We burn in 208-lead quad flat packages on oven boards, and operators load and unload every chip by hand.
We need a test socket with a hinged lid that connects each chip to the board without solder.

1. Package: JEDEC MS-029 QFP-208. Body 28 x 28 x 3.4 mm, underside at least 0.25 mm above the feet. 52 leads a side at 0.5 mm pitch, 30.6 mm across the toes. Feet 0.6 x 0.2 mm, 0.15 mm thick.
2. Board: 1.6 mm thick, four M3 screws on a 40 mm square. The socket is soldered once into 0.8 mm plated holes, which may stand no closer than 1.3 mm between centres. Flux must wash out from underneath.
3. Each lead carries up to 1 A, with at most 30 milliohm through a new socket.
4. Ovens run at up to 150 °C for days, and the socket is to be rated for −55 to 170 °C. A chip gives off up to 2 W, and oven air must reach it from above and below.
5. The lid must open by itself and leave the chip clear for a vacuum pen from straight above. Shutting may take 90 N by hand, and release 45 N by thumb.
6. Leads must come out as straight as they went in.
7. The open lid must survive a 20 N push at its free edge.
8. Shut, the socket must fit 75 x 62 mm of board and rise no more than 21 mm.
9. Mass at most 80 g, because full boards are carried by hand.
10. We need 10,000 a year, at a works cost under 30 euros without tooling.
11. The maker is a precision moulder and stamper. In its moulds, ribs 0.2 mm thick fill only about 0.75 mm out from a thicker wall, and fine details hold 0.02 mm at best.

**Design reasoning**

**What 208 leads add up to**

A gold contact needs roughly 0.5 N to keep a low, steady resistance. I aim at 0.6 N when new, because the mouldings will creep in the oven. That makes 208 x 0.6 = 125 N, and up to 4 N from the seat's springs brings it to 129 N. This load runs through lid, hinge and latch for days at 150 °C.

The price settles the kind of contact. Thirty euros over 208 contacts is 14 cents each, even if everything else were free. Spring pins of three or more pieces each lose on that sum. A one-piece contact blanked from strip remains.

**A spring that fits the pitch**

The strip is 0.2 mm thick, so 0.3 mm stays free between neighbours. The contact bends in its own plane, which lets the die set the arm's width, 0.43 mm. Since nothing is folded, the beryllium copper can be hard before blanking.

A straight arm as soft as I need would be 7.6 mm long and see 0.6 x 7.6 / 0.0062 = 740 MPa. I choose a C shape. Its lever squared, summed along the arm, is 145 mm³; over a stiffness of 174 N mm² that gives 0.83 mm/N, so 0.49 mm of bending yields 0.6 N. The stress is 0.6 x 5.5 / 0.0062 = 530 MPa, or about 590 MPa inside the bend, against a yield near 1,000 MPa. The C also draws its tip inward by about 0.3 mm, which scrapes the lead's oxide.

The lid's geometry gives 0.9 mm of squeeze. Pivot play takes 0.25 mm and I estimate 0.16 mm of flex in the mouldings, which leaves the 0.49 mm.

**Tails that the board can take**

Two staggered rows of tails would put holes 1.0 mm apart along a row, under the 1.3 mm limit. Three rows, at 15.5, 18 and 20.5 mm from the centre, give 1.5 mm. The three contacts differ only in where the root and tail sit. Each root is barbed and pressed into the base's floor.

**Why the chip rides down with the tips**

On a fixed seat the body would ground after a few tenths of a millimetre, while the feet still had to follow the tips down. The leads would bend. So the seat floats on four small springs, and the pad pushes it down by two bridges exactly as far as it pushes the feet. Pushers and lips differ by 1.1 mm in height, as do bridges and feet.

The seat's comb keeps leads and contacts in line. Full-length ribs would not fill, so teeth 0.75 mm long hold each arm near its tip and at its bend. Between them the arm stands in air.

**Pressing four rows at once**

A pad fixed in the lid would touch the row by the hinge while it was still 1.9 mm above the far row (0.9 x 44.9 / 14.5 − 0.9). My pad rocks 3 degrees each way on a 3 mm shaft and floats 0.5 mm each way across it, and the seat's corner posts centre it.

The shaft lies halfway between hinge and latch, for about 2:1 leverage. A ratio of 2.5:1 would put the hook 44.6 mm in front of the centre and make the socket about 83 mm long, over the 75 mm allowed. Under the height limit, the lid gets 10 mm of depth for its ribs.

**A hook that its load closes**

The hook carries 129 x 29.7 / 57.4 = 67 N. It bears slightly inboard of its pivot, so on a level ledge the load would push it out with 47 N mm or more, against 18 N mm from the latch spring. I undercut hook and ledge by 10 degrees. The load then pulls the hook in with 70 N mm at the ledge's edge and 26 N mm at mid-face. The price is a stiffer release. The thumb presses a tail that also bears down on the lid. This softens the jump as the hook lets go but doesn't prevent it, since 35 N there balances only 35 x 51 / 29.7 = 60 N of the 129 N. How fast the lid then rises must be worked out, and a second catch added if it can throw the chip.

**Opening and staying open**

The lid with its parts weighs about 35 g, some 35 mm from the hinge: 12 N mm. A double torsion spring of 0.45 mm wire gives 2 x 4.6 N mm/rad x 2.04 rad = 19 N mm when shut, and 3 N mm at the open stop. The lid stops at 97 degrees, where even the hook stands clear of the chip.

A 20 N push at the free edge acts 62 mm above the hinge, while the stop's lever may be as short as 1.6 mm. The hinge shaft then sees some 780 N, so it is hardened 17-4PH. The other two shafts are 303.

**Resin, heat and mass**

All five mouldings are PPS with 40% glass, which insulates and bears 150 °C for good. A seat of glass-filled nylon would swell with damp and take up part of its 0.05 mm clearance on each side. Solid blocks of the base's and lid's outlines would weigh about 83 g by themselves, so both are cored into walls and ribs.

Air reaches the chip through two windows in the lid and two 19.4 x 4.2 mm slots in the pad. A 10 mm window in base and seat opens toward the board.

**Five moulds and one family of contacts**

Ten thousand a year pays for a mould per piece. The base parts at mid-height with 0.6 degrees of draft both ways, and its ledge is open from below. Side pins core the pivots. The latch is drawn along its hook's undercut, with slides for the thumb dish and the spring's seat.

Two million contacts a year call for a progressive die. Shafts are turned from ground rod and springs are coiled. The four E-rings, DIN 6799 size 1.5, are bought.

**Putting it together**

Contacts are pressed into the base by toe and peg, clear of the spring arm. Seat springs go in and the seat snaps over them. The hinge spring is laid in the base. The lid receives its pad and pad shaft, then latch spring, latch, latch shaft and two rings. Lid and base are meshed, the hinge shaft goes through, and two rings close it.

**Check against the brief**

- Package: met for the nominal chip. The pad's lips cover 0.3 mm of each foot, less about 0.1 mm of float. Packages under 30.4 mm across need another pad.
- Board: met, with holes 1.5 mm apart and M3 screws on 40 mm. Washing is to be tested: there is 0.7 mm under the contacts but only 0.15 mm at the edges.
- 1 A and 30 milliohm: to be tested. The spring arm takes about 9 milliohm.
- 150 °C for days, and −55 to 170 °C: to be tested. I expect about 0.5 N a contact after creep.
- Air: met from above. From below it is missed unless the board has a hole under the window, because the base's edges leave only a 0.15 mm gap. Before release the base must get taller feet and the contacts longer tails, for which the height limit leaves 21 − 18.3 = 2.7 mm. The model below still has the low feet and short tails. The chip's temperature is to be tested.
- Self-opening and clear access: met by the sums for a new spring; its set in the oven is to be tested. The open lid leans 14 mm behind the base, over the next place on a tightly filled board. At a 75 mm pitch it would just touch the next latch, so the buyer must still give the spacing.
- Shutting force: about 75 N (129 x 29.7 / 51) before hook friction and overtravel. At the lid's stop, 0.16 mm of overtravel and 0.08 mm of play that only the latched hook takes up bring it to some 103 N (75 x 0.89 / 0.65), over the 90 N allowed. How much of it the hook needs must be worked out, and hook and stop trimmed to suit, then tested.
- Release: estimated at 25 to 35 N, to be tested.
- Straight leads: to be tested. This rests on comb, wings and bays being held to 0.02 mm, the best the tools can do.
- 20 N on the open lid: to be tested, after working out the stress in shaft and knuckles.
- Size: met, 66.4 x 55.6 mm and 18.3 mm high, within 75 x 62 and 21 mm.
- Mass: met, 67 g of the 80 g allowed.
- Cost: not costed yet, which must be done before release. Flat one-piece contacts with a shared outline, snap and press fits, and one resin serve it.

Two more weak spots remain. The seat's snap legs strain about 1.4% on the way in, close to what this resin bears, so they must go from 0.84 to about 0.6 mm thick, for 1.0%. And if the hook bears only on its very tip, the load pushes it out with about 19 N mm, which spring and friction must hold until the hook is made 0.3 mm shorter, where that push ends.

design.py (build123d, millimetres) builds the pieces and their assembly, and ends with product, the parts list, where each made piece names the folder of its shop programs. Its other words: bodies: what moves as one, the first standing still; joins: how the copies of a body hold; joints: a tree, each at 0 in the pose drawn; after: joints that move first; holds_by: the pair that keeps a setting, or hand, or load; stops: copies that meet at the end of a range; followers: pushed along until they touch; springs: their two ends; order: each copy with the way it comes from, and how far; show: about six seconds of the product at work; stands: false if it is held, hung or bolted down; mounted: what a wall, door or bench holds; bends: pressed aside as the other moves; part_of: the larger machine; seat: steadied by a rider; yearly: how many are made in a year; spec: the ratings, loads, sizes and flows of such a product.

FILE: design.py
"""Clamshell burn-in socket for a 208-lead QFP.

Pieces are drawn with the socket shut: the board at z = 0, the chip's middle on the z axis, the hinge toward +x.
"""
from contextlib import contextmanager
from math import copysign, cos, radians, sin, tan

from build123d import *


DRAFT, SHUT_OFF = 0.6, 3
LEAN = tan(radians(DRAFT))
HALF, END, CORNER = 26, 26.5, 3
OPEN, OVERTRAVEL, ROCK, TRIP = 97, 0.3, 3, 11  # degrees: lid open, lid past latched, pad, latch

# Chip face: JEDEC MS-029 QFP-208, body 28 x 28 x 3.4, span 30.6, pitch 0.5; the pad takes spans from 30.4, and legs to 29.9 across
LEADS, PITCH, LEAD_T = 52, 0.5, 0.15

# Contacts; the tails go into 0.8 holes of a 1.6 board
ROWS = {"Inner": 15.5, "Outer": 20.5, "Middle": 18}
STRIP, TAIL_W, TAIL_Z, ROOT_W = 0.2, 0.4, -2.5, 0.9
ROOT_BARB, ROOT_BARB_Z = 0.08, (1.1, 1.6)  # a barb on each edge bites into the slot's end
FOOT_X, FOOT_Z = (13.9, 22.9), (2.1, 3.3)  # pressed home by toe and peg together, which both stand clear of the spring
ARM_W, ARM_END, BEND_R, BEND_X, BEND_Z, NECK_X = 0.43, 14.7, 1.65, 20.95, (3.65, 7), (17.6, 18.5)
TIP_X, TIP_Z, PEG_X, PEG_Z, CONTACT_R = (14.9, 15.6), 8.3, 22.4, 7.2, 0.15
SQUEEZE = 0.9  # with a chip: the pivots' play takes 0.25, the mouldings flex 0.16, a contact bends 0.49 at 0.6 N

# Base
BASE_H, PARTING, RELIEF, STAND_OFF = 8, 4, 0.7, 0.15
NOSE_X, FRONT_X, LEDGE_Z, EAR_Y = -28.3, -26, 3, 21
RAKE = 10  # degrees by which ledge and hook are undercut, so that the load draws the hook in
BANK_END, BANK_HALF, WINDOW_HALF = 23.1, 14.4, 5
PLATEAU_HALF, PLATEAU_Z, FOOT_RIB_Z, PEG_RIB_Z = 13.6, 4.2, 2.8, 5
BED_X, BED = (13.8, 23), [(STRIP, FOOT_Z[0]), (0.26, FOOT_RIB_Z), (0.3, PEG_RIB_Z)]  # (width, z) between the ribs
SCREW_PITCH, SCREW_D, HEAD_D, HEAD_Z, BOSS_D, WEB = 40, 3.2, 5.8, 5, 5.6, 1.8  # M3 board screws
CORING_Z, CORING = 3.8, [(15.2, 15.2), (24.3, 15.2), (24.3, 21.9), (23.2, 23), (15.2, 23)]
STUD_PITCH, STUD_D, STUD_Z = 34.5, 1.8, 0.3  # one beside each screw boss, sunk in its coring
FOOT_PAD = [(5.5, 7.3), (7.3, 5.5), (13.8, 5.5), (13.8, 12.4), (12.4, 13.8), (5.5, 13.8)]
DIAMOND_X, DIAMOND_W, LEG_HOLE_X, LEG_HOLE_W = (11.6, 14.5), 4, (12.35, 14), 3
REAR_X, SLOPE_X, KNUCKLE_Y = 32.5, 28.5, (12.15, 19)
KNUCKLE_CORE_Y, KNUCKLE_CORE_Z, SHELF_CORE_Y, SHELF_CORE_Z = (13.5, 17), 5.3, (9, 11.5), 2.7
TROUGH_Z, KERB_HALF, KERB_Z, STOP_LAND = 4.3, 6.4, 5.6, 1.5
BASE_LABEL = (-7.5, 7.5, -25.4, -23.7)
BASE_MARKS = [(0, 24.5), (11, 24.5), (23.4, 23.4), (15.6, 19.5), (19.5, 15.6), (24.5, 11), (24.5, 0)]

# Pivots, as (x, z); E-ring grooves to DIN 6799
HINGE, PAD_AXIS, LATCH_AXIS = (29.7, 8), (0, 14), (-29, 13)
KNUCKLE_R, SHAFT_D, PAD_SHAFT_D, PAD_SHAFT_L = 2.7, 2, 3, 50
RUN, SLIP, PRESS = 0.2, 0.1, 0.01  # moulded bores on stock ground rod
KNURL_L, KNURL_RISE = 5, 0.11  # straight knurl at the pad shaft's outer end, whose crests bite 0.06 into a slip bore
GROOVE_D, GROOVE_W, RING_D, RING_T, SHAFT_END, SHAFT_CHAMFER = 1.5, 0.45, 4, 0.4, 1.05, 0.3
HINGE_SHAFT_L, LATCH_SHAFT_L = 41.6, 55.6  # the rings leave the resin room to grow in the oven
SHELF_Z = HINGE[1] - (KNUCKLE_R - (REAR_X - STOP_LAND - HINGE[0]) * cos(radians(OPEN))) / sin(radians(OPEN))

# Floating seat
RIM_Z, SEAT_Z, WING_Z, DECK_Z = 5.3, 6.5, 7.85, 8.4
SEAT_TRAVEL, SEAT_PLAY, POST_GAP = 1.15, 0.05, 0.15  # to its stop, beside the wings that guide it and round the posts
WING_END, WING_HALF = 22.2, BANK_HALF - (BASE_H - RIM_Z) * LEAN - SEAT_PLAY  # wings and banks are held to 0.02, like the pitch
WING_LEAD = 0.25  # the wings enter the banks before the teeth meet the contacts
COMB_X, COMB_SLOT = (14.45, 21.1), 0.3
TOOTH = 0.75  # a rib fills only this far from a wall, so teeth hold each arm at its tip and at its bend
COMB_MOUTH, COMB_LEAD = 0.44, 0.4  # each slot flares below for its contact, and above for the chip's lead
RAIL_X, RAIL_H, RAIL_FLARE = (14, 14.35), 0.7, 6
POST_X, POST_H, POST_TAPER = (12.95, 17), 3.1, 8
GUIDES = [(0, 7), (1.8, 40)]  # (height, degrees): the posts centre the pad before its lips pass the leads' shoulders
BRIDGE_Y, BRIDGE_W, BRIDGE_Z = (15.95, 18.6), 8, (8.2, 9.55)
TIE_W, TIE_Z = 1.2, 9  # ties carry and feed the bridges in place of full-length ribs
SLIT_X, SLIT_W = 11.65, 3.2
LEG_X, LEG_W, LEG_ROOT_Z, LEG_R = (12.8, 13.6), 2.8, 7.6, 0.3
BARB_X, BARB_LEAD, BARB_Z = 11.78, (0.45, 0.8), (1.4, 2.3)
SEAT_LABEL, SEAT_GATES = (-4, 4, -11.2, -8.5), [(-7, 0), (7, 0)]
SEAT_SPRING_AT, SEAT_SPRING_Z = 9.5, (2.3, 7)
SEAT_SPRING = {"wire": 0.3, "outer": 3.2, "active_coils": 6, "free_length": 5.8}

# Lid
LID_Z, LID_TOP, LID_SLOPE_X, LID_SLOPE = 8.3, 18.3, 19, 20
LID_KNUCKLE_Y, LID_KNUCKLE_CORE = (6.6, 11.9), (26.2, 30.5, 8, 10.5)
CHEEK_Y, CHEEK_NOSE, CHEEK_R, RAMP_X, SILL_Z = 20.6, 4.4, 2.6, 15.5, 12.8
RAMPS_Y, RAMP_END, RAMP_Z = [(-19, -10), (-8, 8), (10, 19)], 24.3, 12.3
WELL_HALF, WELL_Z, CEILING_X, CEILING_Z = 19, 12.6, 11.7, 15.1
LID_WINDOW = (-10.3, 10.3, 4, 15.3)
RIB_HALF, TRAY_X, TRAY_Y, TRAY_Z, SLOT_Z = 2.6, 13.3, 17.2, 16.3, 10.3
SLOT_Y, SLOT_END, SLOT_CHAMFER = (21.7, 24.1), -25.3, 1.5
LOOP_BAY, LOOP_BAY_Z = (20.5, END + 0.5, -6.5, 6.5), 10.7
LID_LABEL, LID_GATES, LID_GATE_D = (-8.3, 8.3, -1.1, 1.1), [(-12, 0), (12, 0)], 3.2
LID_MARKS = [(9.5, 22.5), (22, 22.5), (23, 11)]
LABEL_DEPTH, GATE_D, GATE_DEPTH, MARK_D, MARK_DEPTH = 0.3, 2.4, 0.6, 2.2, 0.05  # label panels, gate dimples and ejector marks
PIP_D, PIP_H = 1.4, 0.55  # the lid is fed through its pips; the seat at its four posts and the pad at two ends

# Pressure pad
PAD_END, PAD_HALF, PAD_Z, PAD_ROOM_Z = 18.5, POST_X[0] - SEAT_PLAY, 8.75, 11.65
LIP_X, LIP_Z = (15, 15.8, 15.9), TIP_Z - SQUEEZE + LEAD_T
LUG_Y, LUG_TOP, LUG_SLOPE, LUG_R = (4.3, 15), 18.1, 19, 5
VENT_Y, VENT_L, VENT_W, PAD_GATES, PUSHER_Z = 7.9, 19.4, 4.2, [(-10, 0), (10, 0)], BRIDGE_Z[1] - SQUEEZE
PAD_SLOT = (4, PAD_SHAFT_D + RUN)  # the pad floats across its shaft, and the seat centres it

# Latch; a thumb on its tail holds the lid down while it trips the hook
LATCH_HALF, BACK_X, TAIL_X, HUB_X, ARM_X, HOOK_X, HOOK_Z = 20.3, -31.2, -21.4, -26.9, -28.6, -27, 0.8
THUMB_R, THUMB = 0.8, [(TAIL_X, 18.3), (-31.3, 16.4), (-32.5, 17.5), (-33.9, 17.5), (-33.9, 16.2), (BACK_X, 14.2)]
TAIL_UNDER_Z = LATCH_AXIS[1] + (SILL_Z - LATCH_AXIS[1] + (TAIL_X - LATCH_AXIS[0]) * sin(radians(TRIP))) / cos(radians(TRIP))
LATCH_MARKS = [(-11, 16), (11, 16)]
LATCH_SPRING_X, LATCH_SPRING_Z, SPRING_PLAY = -23.2, (9.6, 16.6), 0.4
SPIGOT_D, SPIGOT_H, SPIGOT_TAPER = 2, 1, 20  # inside the spring's upper end
LATCH_SPRING = {"wire": 0.4, "outer": 3, "active_coils": 6, "free_length": 8.5}  # free length

# Hinge spring
WIRE, COIL_R, COILS, COIL_PITCH, COIL_Y, PRELOAD = 0.45, 1.6, 8, 0.52, 6.1, 20  # preload in degrees
LEG_L, LOOP_L, LOOP_R, LOOP_RISE = 3.5, 6.9, 1, 7.5
WRAP = 360 * COILS - (OPEN - 90) - LOOP_RISE


def outline(*corners):
    Polygon(*corners, align=None)


def patch(x0, x1, y0, y1, mode=Mode.ADD):
    with Locations(((x0 + x1) / 2, (y0 + y1) / 2)):
        Rectangle(abs(x1 - x0), abs(y1 - y0), mode=mode)


def square(half, mode=Mode.ADD):
    Rectangle(2 * half, 2 * half, mode=mode)


def cross(end, half, mode=Mode.ADD):
    Rectangle(2 * end, 2 * half, mode=mode)
    Rectangle(2 * half, 2 * end, mode=mode)


def four_ways():
    mirror(about=Plane.XZ)
    mirror(about=Plane.YZ)


@contextmanager
def boss(z0, z1, taper=0, mode=Mode.ADD):
    """Sketches at z0 and extrudes to z1; the walls lean in by taper."""
    with BuildPart() as prism:
        with BuildSketch(Plane.XY.offset(z0)) as sketch:
            yield sketch
        extrude(amount=z1 - z0)
    for solid in prism.solids() if taper else [prism.part]:
        walls = solid.faces().filter_by(Axis.Z, reverse=True)
        add(solid.draft(walls, Plane.XY.offset(z0), copysign(1, z1 - z0) * taper) if taper else solid, mode=mode)


def pocket(z0, z1, taper=0):
    return boss(z0, z1, taper, Mode.SUBTRACT)


def bore(axis, d):
    with Locations(pivot(axis)):
        Cylinder(d / 2, 2 * HALF + 2, mode=Mode.SUBTRACT)


def pivot(axis):
    """A frame on a pivot, with z along its shaft."""
    return Pos(axis[0], 0, axis[1]) * Rot(X=90)


def ledge(x):
    """The point at x of the face on which the hook bears."""
    return x, LEDGE_Z + (x - NOSE_X) * tan(radians(RAKE))


def contact_places(row=None):
    """The three tail rows take turns along each side."""
    return [Rot(Z=90 * side) * Pos(Y=(i - (LEADS - 1) / 2) * PITCH)
            for side in range(4) for i in range(LEADS) if row in (None, list(ROWS)[i % 3])]


def comb(span, *widths):
    """Cuts a slot over span for each contact; its section is given as (width, z) from the bottom up."""
    with BuildPart() as blade:
        with BuildSketch(Plane.YZ.offset(span[0])):
            outline(*[(w / 2, z) for w, z in widths], *[(-w / 2, z) for w, z in widths[::-1]])
        extrude(amount=span[1] - span[0])
    add([place * blade.part for place in contact_places()], mode=Mode.SUBTRACT)


def gate_dimples(spots, face, floor, d):
    with pocket(face, floor), Locations(*spots):
        Circle(d / 2)
    with boss(floor, floor + copysign(PIP_H, face - floor)), Locations(*spots):
        Circle(PIP_D / 2)


def lid_ramps():
    """Pockets in the lid's top that fall away from its middle at 45 degrees."""
    with BuildPart() as ramps:
        with boss(LID_TOP, RAMP_Z, DRAFT):
            for y0, y1 in RAMPS_Y:
                patch(RAMP_X - 1, RAMP_END, y0, y1)
        with boss(LID_TOP, SILL_Z, DRAFT):
            patch(-REAR_X, 1 - RAMP_X, -CHEEK_Y, CHEEK_Y)
        with pocket(LID_TOP, LID_Z, -45):
            Rectangle(2 * RAMP_X, 2 * HALF)
    return ramps.part


def pad_well():
    """The pad's room in the lid; its sloped ceiling limits the rocking."""
    with BuildPart() as well:
        with boss(LID_Z, CEILING_Z, DRAFT):
            square(WELL_HALF)
        with BuildSketch(Plane.XZ):
            outline((CEILING_X, CEILING_Z), (WELL_HALF, WELL_Z), (WELL_HALF, CEILING_Z))
            mirror(about=Plane.YZ)
        extrude(amount=HALF, both=True, mode=Mode.SUBTRACT)
    return well.part


def knuckle_cores():
    with BuildPart() as cores:
        with boss(0, KNUCKLE_CORE_Z, SHUT_OFF):
            patch(SLOPE_X, REAR_X + 2, *KNUCKLE_CORE_Y)
            mirror(about=Plane.XZ)
    return cores.part


def bridges():
    """Two blocks over the contacts, each carried by ribs from the deck and by two ties from the rim."""
    half, middle = (BRIDGE_W + PITCH - COMB_SLOT) / 2, sum(BRIDGE_Y) / 2
    with BuildPart() as blocks:
        with BuildSketch(Plane.YZ):
            with Locations((middle, DECK_Z)):
                Trapezoid(BRIDGE_Y[1] - BRIDGE_Y[0], BRIDGE_Z[1] - DECK_Z, 90 - SHUT_OFF, align=(Align.CENTER, Align.MIN))
            patch(COMB_X[0], BRIDGE_Y[1], BRIDGE_Z[0] - TOOTH, DECK_Z)
            mirror(about=Plane.YZ)
        extrude(amount=half, both=True)
        for y, z in ((middle, BRIDGE_Z[0]), (COMB_X[1] - TOOTH, WING_Z)):
            with boss(z, TIE_Z):
                patch(half - TIE_W, half, y, WING_END)
                four_ways()
    return blocks.part


def barb_slits():
    with BuildPart() as slits:
        with boss(DECK_Z, BARB_Z[1], SHUT_OFF), PolarLocations(0, 4, 45):
            patch(SLIT_X, LEG_X[0], -SLIT_W / 2, SLIT_W / 2)
    return slits.part


def make_base():
    screws = GridLocations(SCREW_PITCH, SCREW_PITCH, 2, 2).local_locations
    top, kerb_x = HINGE[1] + KNUCKLE_R + 1, HINGE[0] + COIL_R + WIRE / 2
    with BuildPart() as base:
        # hinge block: two knuckles, and a shelf whose sloped edge stops the open lid
        for z in (0, top):
            with boss(PARTING, z, DRAFT):
                patch(END - 2, REAR_X + 1, -KNUCKLE_Y[1], KNUCKLE_Y[1])
        with BuildSketch(Plane.XZ):
            outline((END - 1, 0), (SLOPE_X, 0), (REAR_X, PARTING), (HINGE[0] + KNUCKLE_R, BASE_H), (END - 1, BASE_H))
            with Locations(HINGE):
                Circle(KNUCKLE_R)
        extrude(amount=HALF, both=True, mode=Mode.INTERSECT)
        with pocket(top, SHELF_Z, DRAFT):
            patch(END - 2, REAR_X + 1, -KNUCKLE_Y[0], KNUCKLE_Y[0])
        shelf = base.faces().filter_by(Axis.Z).sort_by(SortBy.AREA)[-1]
        chamfer(shelf.edges().sort_by(Axis.X)[-1], STOP_LAND, STOP_LAND * tan(radians(OPEN - 90)), reference=shelf)
        add(knuckle_cores(), mode=Mode.SUBTRACT)
        with pocket(0, SHELF_CORE_Z, DRAFT):
            patch(SLOPE_X, REAR_X, *SHELF_CORE_Y)
            mirror(about=Plane.XZ)
        bore(HINGE, SHAFT_D + SLIP)
        # kerb and trough that hold the hinge spring's legs
        with boss(TROUGH_Z, KERB_Z):
            patch(kerb_x, HINGE[0] + KNUCKLE_R, -KERB_HALF, KERB_HALF)
        with pocket(SHELF_Z, TROUGH_Z):
            patch(HINGE[0], kerb_x, -LID_KNUCKLE_Y[0], LID_KNUCKLE_Y[0])
        # body; its nose between the ears has a ramp above and the hook's ledge below
        for z in (0, BASE_H):
            with boss(PARTING, z, DRAFT) as plan:
                patch(NOSE_X, END, -HALF, HALF)
                chamfer(plan.vertices(), CORNER)
        with BuildSketch(Plane.XZ):
            outline((NOSE_X, PARTING), (FRONT_X, BASE_H), (NOSE_X, BASE_H))
            outline((NOSE_X, 0), (FRONT_X, 0), ledge(FRONT_X), ledge(NOSE_X))
        extrude(amount=EAR_Y, both=True, mode=Mode.SUBTRACT)
        # four contact banks round a plateau; the seat comes down on the corner steps
        with pocket(BASE_H, FOOT_RIB_Z, DRAFT):
            cross(BANK_END, BANK_HALF)
        with boss(FOOT_RIB_Z, PEG_RIB_Z), PolarLocations(0, 4):
            patch(PEG_X, BANK_END, -BANK_HALF, BANK_HALF)
        with boss(FOOT_RIB_Z, PLATEAU_Z):
            square(PLATEAU_HALF)
        with pocket(BASE_H, SEAT_Z - SEAT_TRAVEL, DRAFT):
            square(POST_X[1] + POST_GAP)
        with pocket(PLATEAU_Z, SEAT_SPRING_Z[0]), PolarLocations(SEAT_SPRING_AT, 4):
            Circle((SEAT_SPRING["outer"] + SPRING_PLAY) / 2)
        # underside: the corners and four pads stand on the board
        with pocket(0, STAND_OFF):
            cross(REAR_X, BANK_HALF)
        with pocket(0, RELIEF):
            cross(BANK_END, BANK_HALF)
        with boss(RELIEF, 0):
            outline(*FOOT_PAD)
            four_ways()
        with pocket(PLATEAU_Z, 0, DRAFT):
            square(WINDOW_HALF)
            with PolarLocations(0, 4, 45):
                patch(*LEG_HOLE_X, -LEG_HOLE_W / 2, LEG_HOLE_W / 2)
        with pocket(0, BARB_Z[1]), PolarLocations(0, 4, 45):
            patch(*DIAMOND_X, -DIAMOND_W / 2, DIAMOND_W / 2)
        # screw bosses, cored from below
        with pocket(0, CORING_Z, DRAFT):
            outline(*CORING)
            patch(-CORING[2][0], -CORING[0][0], CORING[0][1], CORING[3][1])
            mirror(about=Plane.XZ)
            with Locations(*screws):
                Circle(BOSS_D / 2, mode=Mode.SUBTRACT)
                cross(BOSS_D, WEB / 2, Mode.SUBTRACT)
        with boss(CORING_Z, STUD_Z, DRAFT), GridLocations(STUD_PITCH, STUD_PITCH, 2, 2):
            Circle(STUD_D / 2)
        for z in (0, HEAD_Z):
            with pocket(PARTING, z, -DRAFT), Locations(*screws):
                Circle(SCREW_D / 2)
        with pocket(BASE_H, HEAD_Z, DRAFT), Locations(*screws):
            Circle(HEAD_D / 2)
        with pocket(BASE_H, BASE_H - LABEL_DEPTH):
            patch(*BASE_LABEL)
        with pocket(BASE_H, BASE_H - MARK_DEPTH):
            with Locations(*BASE_MARKS):
                Circle(MARK_D / 2)
            four_ways()
            patch(*BASE_LABEL[:2], -HALF, 0, Mode.SUBTRACT)
        with pocket(top, HINGE[1] + KNUCKLE_R - 2 * MARK_DEPTH), Locations((HINGE[0], 0)), GridLocations(0, sum(KNUCKLE_Y), 1, 2):
            Circle(MARK_D / 2)
        # each contact's foot and peg lie in a bed between two ribs, and its root in a tight slot
        comb(BED_X, *BED)
        with pocket(FOOT_Z[0], RELIEF), Locations(*[place * Pos(x) for row, x in ROWS.items() for place in contact_places(row)]):
            Rectangle(ROOT_W, STRIP)
    return base.part


def contact_corners(row):
    """The contact's outline as five runs of (x, z, radius)."""
    (inner, outer), (sole, instep), (low, high) = FOOT_X, FOOT_Z, BEND_Z
    r, hollow = CONTACT_R, BEND_R - ARM_W
    barb = [(ROOT_W / 2, ROOT_BARB_Z[0], 0), (ROOT_W / 2 + ROOT_BARB, ROOT_BARB_Z[1], 0), (ROOT_W / 2, ROOT_BARB_Z[1], 0)]
    root = [(TAIL_W / 2, TAIL_Z, r), (TAIL_W / 2, RELIEF - 0.3, r), (ROOT_W / 2, RELIEF + 0.2, 0), *barb, (ROOT_W / 2, sole, 0)]
    return {
        "heel": [*[(ROWS[row] + w, z, k) for w, z, k in root], (outer, sole, r)],
        "peg": [(outer, PEG_Z, r), (PEG_X, PEG_Z, r)],
        "back": [(PEG_X, instep, r), (NECK_X[1], instep, r), (NECK_X[1], low, r),
                 (BEND_X, low, BEND_R), (BEND_X, high, BEND_R), (TIP_X[1], high, r), (TIP_X[1], TIP_Z, r)],
        "throat": [(TIP_X[0], TIP_Z, r), (ARM_END, high - ARM_W, r), (BEND_X - ARM_W, high - ARM_W, hollow),
                   (BEND_X - ARM_W, low + ARM_W, hollow), (NECK_X[0], low + ARM_W, r), (NECK_X[0], instep, r), (inner, instep, r)],
        "toe": [(inner, sole, r), *[(ROWS[row] - w, z, k) for w, z, k in root[::-1]]],
    }


def make_contact(row):
    """Tail, barbed root, foot with the toe and peg that it is pressed in by, C-shaped spring, and the tip under the chip's lead."""
    corners = sum(contact_corners(row).values(), [])
    with BuildPart() as contact:
        with BuildSketch(Plane.XZ) as flat:
            outline(*[corner[:2] for corner in corners])
            for radius in sorted({r for *_, r in corners if r}):
                fillet([flat.vertices().sort_by_distance((x, z))[0] for x, z, r in corners if r == radius], radius)
        extrude(amount=STRIP / 2, both=True)
    return contact.part


def make_inner_contact():
    return make_contact("Inner")


def make_middle_contact():
    return make_contact("Middle")


def make_outer_contact():
    return make_contact("Outer")


def make_seat():
    with BuildPart() as seat:
        # deck with four comb wings, corner guides for the chip's end leads, and rails inside the leads
        with boss(RIM_Z, WING_Z):
            cross(WING_END, WING_HALF)
        chamfer(seat.edges().group_by(Axis.Z)[0], WING_LEAD)
        with pocket(RIM_Z, WING_Z):
            cross(COMB_X[1] - TOOTH, LEADS * PITCH / 2)
            square(COMB_X[0] + TOOTH)
        with boss(SEAT_Z, DECK_Z):
            patch(*POST_X, *POST_X)
            four_ways()
            square(COMB_X[0] + TOOTH)
        with boss(DECK_Z, DECK_Z + POST_H, POST_TAPER):
            square(POST_X[1])
        for height, slope in GUIDES:
            with pocket(DECK_Z + height, DECK_Z + POST_H, -slope):
                cross(WING_END, POST_X[0])
        with boss(DECK_Z, DECK_Z + RAIL_H):
            square(RAIL_X[1])
        with pocket(DECK_Z, DECK_Z + POST_H, -RAIL_FLARE):
            square(RAIL_X[0])
        # four snap legs, each barb under a slit
        with pocket(SEAT_Z, LEG_ROOT_Z), PolarLocations(0, 4, 45):
            patch(*DIAMOND_X, -DIAMOND_W / 2, DIAMOND_W / 2)
        with boss(LEG_ROOT_Z, BARB_Z[0], SHUT_OFF), PolarLocations(0, 4, 45):
            patch(BARB_X, LEG_X[1], -LEG_W / 2, LEG_W / 2)
        for tip in seat.faces().group_by(Axis.Z)[0]:
            chamfer(tip.edges().sort_by(lambda edge: edge.center().length)[0], *BARB_LEAD, reference=tip)
        for roof in seat.faces().filter_by(Axis.Z).filter_by_position(Axis.Z, LEG_ROOT_Z - 0.1, LEG_ROOT_Z + 0.1):
            fillet(roof.inner_wires()[0].edges().sort_by(lambda edge: edge.center().length)[1:], LEG_R)
        add(barb_slits(), mode=Mode.SUBTRACT)
        with pocket(DECK_Z, SEAT_Z):
            square(WINDOW_HALF)
        with pocket(SEAT_Z, SEAT_SPRING_Z[1]), PolarLocations(SEAT_SPRING_AT, 4):
            Circle((SEAT_SPRING["outer"] + SPRING_PLAY) / 2)
        with pocket(DECK_Z, DECK_Z - LABEL_DEPTH):
            patch(*SEAT_LABEL)
        gate_dimples(SEAT_GATES, DECK_Z, DECK_Z - GATE_DEPTH, GATE_D)
        # the pad lowers the seat by its bridges just as far as the tips, so that each lead stays in its contact's slot
        add(bridges())
        for span, z in (((COMB_X[0], BRIDGE_Y[1]), SEAT_Z), ((BRIDGE_Y[1], COMB_X[1]), RIM_Z)):
            comb(span, (COMB_MOUTH, z), (COMB_SLOT, z + COMB_LEAD), (COMB_SLOT, BRIDGE_Z[0]))
        comb((COMB_X[0], BRIDGE_Y[0]), (COMB_SLOT, BRIDGE_Z[0]), (COMB_SLOT, TIP_Z), (2 * POST_X[0] - (LEADS - 1) * PITCH, DECK_Z))
    return seat.part


def make_lid():
    heel_x = HINGE[0] + KNUCKLE_R
    heel_z = LID_TOP - (heel_x - LID_SLOPE_X) * tan(radians(LID_SLOPE))
    with BuildPart() as lid:
        # plan with two knuckles, trimmed to the side view
        with boss(LID_Z, LID_TOP, DRAFT) as plan:
            patch(-REAR_X, END, -HALF, HALF)
            chamfer(plan.vertices().group_by(Axis.X)[-1], CORNER)
        for z in (0, LID_TOP):
            with boss(LID_Z, z, DRAFT):
                patch(END - 1, heel_x + 1, *LID_KNUCKLE_Y)
                mirror(about=Plane.XZ)
        with BuildSketch(Plane.XZ) as side:
            nose = (LATCH_AXIS[0] - CHEEK_NOSE, LATCH_AXIS[1])
            outline((heel_x, LID_Z), (heel_x - (heel_z - LID_Z) * LEAN, heel_z), (LID_SLOPE_X, LID_TOP), (-END, LID_TOP), nose, (-END, LID_Z))
            fillet(side.vertices().sort_by(Axis.X)[0], CHEEK_R)
            patch(HINGE[0] - KNUCKLE_R, heel_x, HINGE[1], LID_Z)
            with Locations(HINGE):
                Circle(KNUCKLE_R)
        extrude(amount=HALF + 1, both=True, mode=Mode.INTERSECT)
        # the latch's bay between two cheeks; its sill stops the latch both ways
        add(lid_ramps(), mode=Mode.SUBTRACT)
        with pocket(LID_TOP, LID_Z, DRAFT):
            patch(-REAR_X, -END + (LID_TOP - LID_Z) * LEAN, -CHEEK_Y, CHEEK_Y)
        with pocket(SILL_Z, LATCH_SPRING_Z[0], DRAFT), Locations((LATCH_SPRING_X, 0)):
            Circle((LATCH_SPRING["outer"] + SPRING_PLAY) / 2)
        # underside: the pad's well and the bay of the hinge spring's loop
        add(pad_well(), mode=Mode.SUBTRACT)
        with pocket(LID_Z, LOOP_BAY_Z, SHUT_OFF):
            patch(*LOOP_BAY)
        with pocket(LID_Z, LID_Z + MARK_DEPTH):
            with Locations(*LID_MARKS):
                Circle(MARK_D / 2)
            four_ways()
        # windows and coring from above
        with pocket(LID_TOP, LOOP_BAY_Z, DRAFT):
            patch(*LID_WINDOW)
            patch(*LID_KNUCKLE_CORE)
            mirror(about=Plane.XZ)
        with pocket(LID_TOP, SLOT_Z, DRAFT) as slots:
            patch(RIB_HALF, RAMP_END, *SLOT_Y)
            chamfer(slots.vertices().group_by(Axis.X)[-1].sort_by(Axis.Y)[-1], SLOT_CHAMFER)
            patch(SLOT_END, -RIB_HALF, *SLOT_Y)
            mirror(about=Plane.XZ)
        with pocket(LID_TOP, TRAY_Z, DRAFT):
            patch(RIB_HALF, TRAY_X, TRAY_Y, SLOT_Y[0] + 1)
            four_ways()
        with pocket(LID_TOP, LID_TOP - LABEL_DEPTH):
            patch(*LID_LABEL)
        gate_dimples(LID_GATES, LID_TOP, LID_TOP - GATE_DEPTH, LID_GATE_D)
        bore(HINGE, SHAFT_D + RUN)
        # the pad shaft slips through the near wall, and only its tip is pressed into the far one
        bore(PAD_AXIS, PAD_SHAFT_D - PRESS)
        with Locations(pivot(PAD_AXIS) * Rot(X=180) * Pos(Z=HALF)):
            CounterSinkHole((PAD_SHAFT_D + SLIP) / 2, PAD_SHAFT_D / 2 + SHAFT_CHAMFER, HALF, 90)
        bore(LATCH_AXIS, SHAFT_D + SLIP)
    return lid.part


def make_pad():
    eaves = LUG_TOP - PAD_END * tan(radians(LUG_SLOPE))
    with BuildPart() as pad:
        # cross-shaped plate and two lugs under one roof
        with boss(PAD_Z, PAD_AXIS[1], DRAFT):
            cross(PAD_END, PAD_HALF)
        with boss(PAD_AXIS[1], LUG_TOP, DRAFT):
            patch(-PAD_HALF, PAD_HALF, *LUG_Y)
            mirror(about=Plane.XZ)
        with BuildSketch(Plane.XZ) as roof:
            outline((-PAD_END, 0), (PAD_END, 0), (PAD_END, eaves), (0, LUG_TOP), (-PAD_END, eaves))
            fillet(roof.vertices().sort_by(Axis.Y)[-1], LUG_R)
        extrude(amount=HALF, both=True, mode=Mode.INTERSECT)
        # four lips bear on the chip's feet, two pushers on the seat's bridges
        with BuildSketch(*[Plane.XZ.rotated((0, 0, 90 * i)) for i in range(4)]):
            outline((RAIL_X[1], LIP_Z), (LIP_X[1], LIP_Z), (LIP_X[2], PAD_Z), (RAIL_X[1], PAD_Z))
        extrude(amount=PAD_HALF, both=True)
        with boss(PAD_Z, PUSHER_Z):
            patch(-BRIDGE_W / 2, BRIDGE_W / 2, BRIDGE_Y[0], PAD_END)
            mirror(about=Plane.XZ)
        with pocket(LIP_Z, PAD_ROOM_Z, DRAFT):
            square(LIP_X[0])
        with pocket(LUG_TOP, PAD_Z, DRAFT), GridLocations(0, 2 * VENT_Y, 1, 2):
            SlotOverall(VENT_L, VENT_W)
        gate_dimples(PAD_GATES, PAD_ROOM_Z, PAD_ROOM_Z + GATE_DEPTH, GATE_D)
        with BuildSketch(Plane.XZ), Locations(PAD_AXIS):
            SlotOverall(*PAD_SLOT)
        extrude(amount=HALF, both=True, mode=Mode.SUBTRACT)
    return pad.part


def make_latch():
    with BuildPart() as latch:
        with BuildSketch(Plane.XZ) as side:
            hook = [(BACK_X, HOOK_Z), (ARM_X, HOOK_Z), (HOOK_X, LEDGE_Z - 0.5), ledge(HOOK_X), ledge(ARM_X)]
            heel = [(ARM_X, PARTING + 0.3), (-END, LID_Z), (-END, LID_Z + 1), (HUB_X, LID_Z + 2)]
            outline(*hook, *heel, (HUB_X, TAIL_UNDER_Z - 0.2), (TAIL_X, TAIL_UNDER_Z), *THUMB)
            fillet([v for v in side.vertices() if v.Y > TAIL_UNDER_Z + 1 and v.X > THUMB[3][0] + 1], THUMB_R)
        extrude(amount=HALF, both=True)
        # its ends are drafted both ways from the back
        with boss(0, LID_TOP, mode=Mode.INTERSECT):
            end = [(BACK_X + x, LATCH_HALF - abs(x) * LEAN) for x in (HALF, 0, -HALF)]
            outline(*end, *[(x, -y) for x, y in end[::-1]])
        # the spring's seat, open toward the lid
        with pocket(SILL_Z, LATCH_SPRING_Z[1]):
            SlotCenterPoint((TAIL_X, 0), (LATCH_SPRING_X, 0), LATCH_SPRING["outer"] + SPRING_PLAY)
        with boss(LATCH_SPRING_Z[1], LATCH_SPRING_Z[1] - SPIGOT_H, SPIGOT_TAPER), Locations((LATCH_SPRING_X, 0)):
            Circle(SPIGOT_D / 2)
        with BuildSketch(Plane.YZ.offset(TAIL_X)), Locations(*LATCH_MARKS):
            Circle(MARK_D / 2)
        extrude(amount=-MARK_DEPTH, mode=Mode.SUBTRACT)
        bore(LATCH_AXIS, SHAFT_D + RUN)
    return latch.part


def ring_seat(length):
    """From a shaft's middle to the near side of its grooves."""
    return length / 2 - SHAFT_END - GROOVE_W


def make_rod(d, length):
    with BuildPart() as rod:
        Cylinder(d / 2, length)
        chamfer(rod.edges().filter_by(GeomType.CIRCLE), SHAFT_CHAMFER)
    return rod.part


def make_shaft(length):
    with BuildPart() as shaft:
        add(make_rod(SHAFT_D, length))
        for z in (ring_seat(length), -ring_seat(length) - GROOVE_W):
            with pocket(z, z + GROOVE_W):
                Circle(SHAFT_D)
                Circle(GROOVE_D / 2, mode=Mode.SUBTRACT)
    return shaft.part


def make_hinge_shaft():
    return make_shaft(HINGE_SHAFT_L)


def make_latch_shaft():
    return make_shaft(LATCH_SHAFT_L)


def make_pad_shaft():
    return make_rod(PAD_SHAFT_D, PAD_SHAFT_L)  # the knurl is drawn at the rod's size


def make_e_ring():
    with BuildPart() as ring:
        with BuildSketch():
            Circle(RING_D / 2)
            Circle(GROOVE_D / 2, mode=Mode.SUBTRACT)
            patch(0, RING_D, -0.4 * GROOVE_D, 0.4 * GROOVE_D, Mode.SUBTRACT)
        extrude(amount=RING_T)
    return ring.part


def make_hinge_spring():
    """Double torsion spring about z, as it sits with the lid open: a leg and a coil on each side of the loop."""
    with BuildPart() as spring:
        with BuildLine() as path:
            coil = Helix(COIL_PITCH, COIL_PITCH * WRAP / 360, COIL_R, center=(0, 0, -COIL_Y))
            leg = Line(coil @ 0 - (coil % 0) * LEG_L, coil @ 0)
            corner = coil @ 1 + (coil % 1) * LOOP_L
            FilletPolyline(coil @ 1, corner, (corner.X, corner.Y, 0), radius=LOOP_R)
        with BuildSketch(Plane(leg @ 0, z_dir=leg % 0)):
            Circle(WIRE / 2)
        sweep(path=path.wire())
        mirror(about=Plane.XY)
    return spring.part


def make_coil(sizes, ends):
    with BuildPart() as spring:
        with BuildSketch():
            Circle(sizes["outer"] / 2)
            Circle(sizes["outer"] / 2 - sizes["wire"], mode=Mode.SUBTRACT)
        extrude(amount=ends[1] - ends[0])
    return spring.part


def make_seat_spring():
    return make_coil(SEAT_SPRING, SEAT_SPRING_Z)


def make_latch_spring():
    return make_coil(LATCH_SPRING, LATCH_SPRING_Z)


def ring_places(frame, length):
    return [frame * Pos(Z=z) for z in (ring_seat(length), -ring_seat(length) - RING_T)]


def point(frame, x=0, y=0, z=0):
    return [round(v, 4) for v in (frame * Pos(x, y, z)).position]


def way(frame, x=0, y=0, z=0):
    return [round(b - a, 4) for a, b in zip(point(frame), point(frame, x, y, z))]


ON_BASE = Plane((0, 0, LATCH_SHAFT_L / 2), x_dir=(0, -1, 0), z_dir=(-1, 0, 0)).location
ON_HINGE = ON_BASE * pivot(HINGE)
ON_LID = ON_HINGE * Rot(Z=-OPEN) * pivot(HINGE).inverse()
ON_PAD, ON_LATCH = ON_LID * pivot(PAD_AXIS), ON_LID * pivot(LATCH_AXIS)
ON_LATCH_SPRING = ON_LID * Pos(LATCH_SPRING_X)
ON_SEAT_SPRINGS = [ON_BASE * Rot(Z=90 * i) * Pos(SEAT_SPRING_AT) for i in range(4)]

if __name__ == "__main__":
    inner, middle, outer = make_inner_contact(), make_middle_contact(), make_outer_contact()
    seat_spring, e_ring = make_seat_spring(), make_e_ring()
    assembly = Compound(children=[
        ON_BASE * make_base(),  # Base-1
        *[ON_BASE * place * inner for place in contact_places("Inner")],  # Inner contact
        *[ON_BASE * place * middle for place in contact_places("Middle")],  # Middle contact
        *[ON_BASE * place * outer for place in contact_places("Outer")],  # Outer contact
        *[place * Pos(Z=SEAT_SPRING_Z[0]) * seat_spring for place in ON_SEAT_SPRINGS],  # Seat spring
        ON_BASE * make_seat(),  # Seat-1
        ON_LID * make_lid(),  # Lid-1
        ON_LID * make_pad(),  # Pad-1
        ON_PAD * Pos(Z=PAD_SHAFT_L / 2 - HALF) * make_pad_shaft(),  # Pad shaft-1
        ON_LID * make_latch(),  # Latch-1
        ON_LATCH_SPRING * Pos(Z=LATCH_SPRING_Z[0]) * make_latch_spring(),  # Latch spring-1
        ON_LATCH * make_latch_shaft(),  # Latch shaft-1
        ON_HINGE * make_hinge_spring(),  # Hinge spring-1
        ON_HINGE * make_hinge_shaft(),  # Hinge shaft-1
        *[place * e_ring for place in ring_places(ON_LATCH, LATCH_SHAFT_L)],  # E-ring
        *[place * Rot(Z=180) * e_ring for place in ring_places(ON_HINGE, HINGE_SHAFT_L)],  # E-ring
    ])

CONTACTS = [f"{row} contact-{i + 1}" for row in ROWS for i in range(len(contact_places(row)))]
SEAT_SPRINGS = [f"Seat spring-{i + 1}" for i in range(4)]
RESIN = {"material": "PPS-GF40", "finish": "black plastic"}
GOLD = {"material": "beryllium copper", "finish": "gold", "flexible": True}  # C17200 strip, mill-hardened to TM08
ROD = {"material": "stainless steel 303", "finish": "stainless steel"}
COILED = {"material": "stainless steel 304", "finish": "stainless steel"}  # wire drawn spring-hard
UP, SHUT = way(ON_BASE, z=1), OPEN + OVERTRAVEL

product = {
    "name": "Clamshell burn-in test socket for QFP-208",
    "yearly": 10000,
    "part_of": "burn-in board",
    "stands": False,
    "mounted": ["Base-1"],
    "pieces": {
        "Base": {"folder": "base", **RESIN},
        "Seat": {"folder": "seat", **RESIN},
        "Lid": {"folder": "lid", **RESIN},
        "Pad": {"folder": "pad", **RESIN},
        "Latch": {"folder": "latch", **RESIN},
        "Inner contact": {"folder": "inner_contact", **GOLD},
        "Middle contact": {"folder": "middle_contact", **GOLD},
        "Outer contact": {"folder": "outer_contact", **GOLD},
        "Hinge shaft": {"folder": "hinge_shaft", "material": "stainless steel 17-4PH", "finish": "stainless steel"},
        "Latch shaft": {"folder": "latch_shaft", **ROD},
        "Pad shaft": {"folder": "pad_shaft", **ROD},
        "Hinge spring": {"folder": "hinge_spring", "material": "stainless spring steel 301", "finish": "stainless steel"},
        "Latch spring": {"folder": "latch_spring", **COILED},
        "Seat spring": {"folder": "seat_spring", **COILED},
        "E-ring": {"bought": f"DIN6799 {GROOVE_D}", "finish": "stainless steel"},
    },
    # the hinge and latch shafts turn and float in their bores, between their E-rings
    "bodies": {
        "base": ["Base-1"],
        "seat": ["Seat-1"],
        "lid": ["Lid-1", "Pad shaft-1", "Latch shaft-1", "Latch spring-1", "E-ring-1", "E-ring-2"],
        "pad": ["Pad-1"],
        "latch": ["Latch-1"],
    },
    # the snap only keeps the seat captive, and the seat still slides
    "joins": [["Pad shaft-1", "Lid-1", "press"], ["Seat-1", "Base-1", "snap"], *[[contact, "Base-1", "press"] for contact in CONTACTS]],
    "joints": [
        # the latch holds the lid shut and the hinge spring holds it open; only opening needs the latch tripped first
        {"name": "lid", "type": "hinge", "on": "base", "moves": "lid", "at": point(ON_HINGE), "axis": [0, 0, -1],
         "range": [0, SHUT], "after": {"latch": TRIP}, "holds_by": ["Latch-1", "Base-1"]},
        {"name": "pad", "type": "hinge", "on": "lid", "moves": "pad", "at": point(ON_PAD), "axis": [0, 0, 1],
         "range": [-ROCK, ROCK], "holds_by": "load"},
        {"name": "latch", "type": "hinge", "on": "lid", "moves": "latch", "at": point(ON_LATCH), "axis": [0, 0, 1], "range": [0, TRIP]},
        {"name": "seat", "type": "slide", "on": "base", "moves": "seat", "at": point(ON_BASE, z=SEAT_Z), "axis": UP, "range": [-SEAT_TRAVEL, 0]},
    ],
    "stops": [
        {"joint": "lid", "at": 0, "between": ["Lid-1", "Base-1"]},
        {"joint": "lid", "at": SHUT, "between": ["Lid-1", "Base-1"]},
        {"joint": "pad", "at": -ROCK, "between": ["Pad-1", "Lid-1"]},
        {"joint": "pad", "at": ROCK, "between": ["Pad-1", "Lid-1"]},
        {"joint": "latch", "at": 0, "between": ["Latch-1", "Lid-1"]},
        {"joint": "latch", "at": TRIP, "between": ["Latch-1", "Lid-1"]},
        {"joint": "seat", "at": 0, "between": ["Seat-1", "Base-1"]},
        {"joint": "seat", "at": -SEAT_TRAVEL, "between": ["Seat-1", "Base-1"]},
    ],
    "followers": [{"joint": "seat", "between": ["Seat-1", "Pad-1"], "toward": 1}],
    # in use the chip's feet lie between pad and contacts, and play and flex take nearly half of this travel
    "bends": [[contact, "Pad-1"] for contact in CONTACTS],
    "springs": [
        {"copy": "Hinge spring-1", "from": ["base", point(ON_HINGE, COIL_R, -LEG_L, -COIL_Y)],
         "to": ["lid", point(ON_HINGE * Rot(Z=WRAP), COIL_R, LOOP_L)]},
        {"copy": "Latch spring-1", "from": ["lid", point(ON_LATCH_SPRING, z=LATCH_SPRING_Z[0])],
         "to": ["latch", point(ON_LATCH_SPRING, z=LATCH_SPRING_Z[1])]},
        *[{"copy": copy, "from": ["base", point(place, z=SEAT_SPRING_Z[0])], "to": ["seat", point(place, z=SEAT_SPRING_Z[1])]}
          for copy, place in zip(SEAT_SPRINGS, ON_SEAT_SPRINGS)],
    ],
    "order": [
        {"put": ["Base-1"]},
        *[{"put": [contact for contact in CONTACTS if row in contact], "from": UP, "travel": 14} for row in ROWS],
        {"put": SEAT_SPRINGS, "from": UP, "travel": 10},
        {"put": ["Seat-1"], "from": UP, "travel": 12},
        {"put": ["Hinge spring-1"], "from": UP, "travel": 10},
        {"group": "lid", "steps": [
            {"put": ["Lid-1"]},
            {"put": ["Pad-1"], "from": way(ON_LID, z=-1), "travel": 15},
            {"put": ["Pad shaft-1"], "from": [0, 0, 1], "travel": 55},
            {"put": ["Latch spring-1"], "from": way(ON_LID, z=1), "travel": 12},
            {"put": ["Latch-1"], "from": way(ON_LID, z=1), "travel": 20},
            {"put": ["Latch shaft-1"], "from": [0, 0, 1], "travel": 60},
            {"put": ["E-ring-1", "E-ring-2"], "from": way(ON_LATCH, x=-1), "travel": 6},
        ]},
        {"put": ["@lid"], "from": way(ON_LID, x=-1, z=0.3), "travel": 20},
        {"put": ["Hinge shaft-1"], "from": [0, 0, 1], "travel": 50},
        {"put": ["E-ring-3", "E-ring-4"], "from": way(ON_HINGE, x=1), "travel": 12},
    ],
    "show": [
        {"move": {"lid": OPEN - 10}, "seconds": 1.5},
        {"move": {"latch": TRIP}, "seconds": 0.4},
        {"move": {"lid": SHUT}, "seconds": 0.6},
        {"move": {"latch": 0}, "seconds": 0.4},
        {"move": {"lid": OPEN}, "seconds": 0.8},
        {"move": {"lid": SHUT}, "seconds": 0.3},
        {"move": {"latch": TRIP}, "seconds": 0.5},
        {"move": {"lid": 0}, "seconds": 1.2},
        {"move": {"latch": 0}, "seconds": 0.3},
    ],
    "spec": {
        "mates": [["Seat-1", "JEDEC MS-029 QFP-208"], ["Base-1", f"holes {SCREW_PITCH}"]],
        "range_c": [-55, 170],
        "celsius": [-55, 170],
        "grams": 67,
    },
}
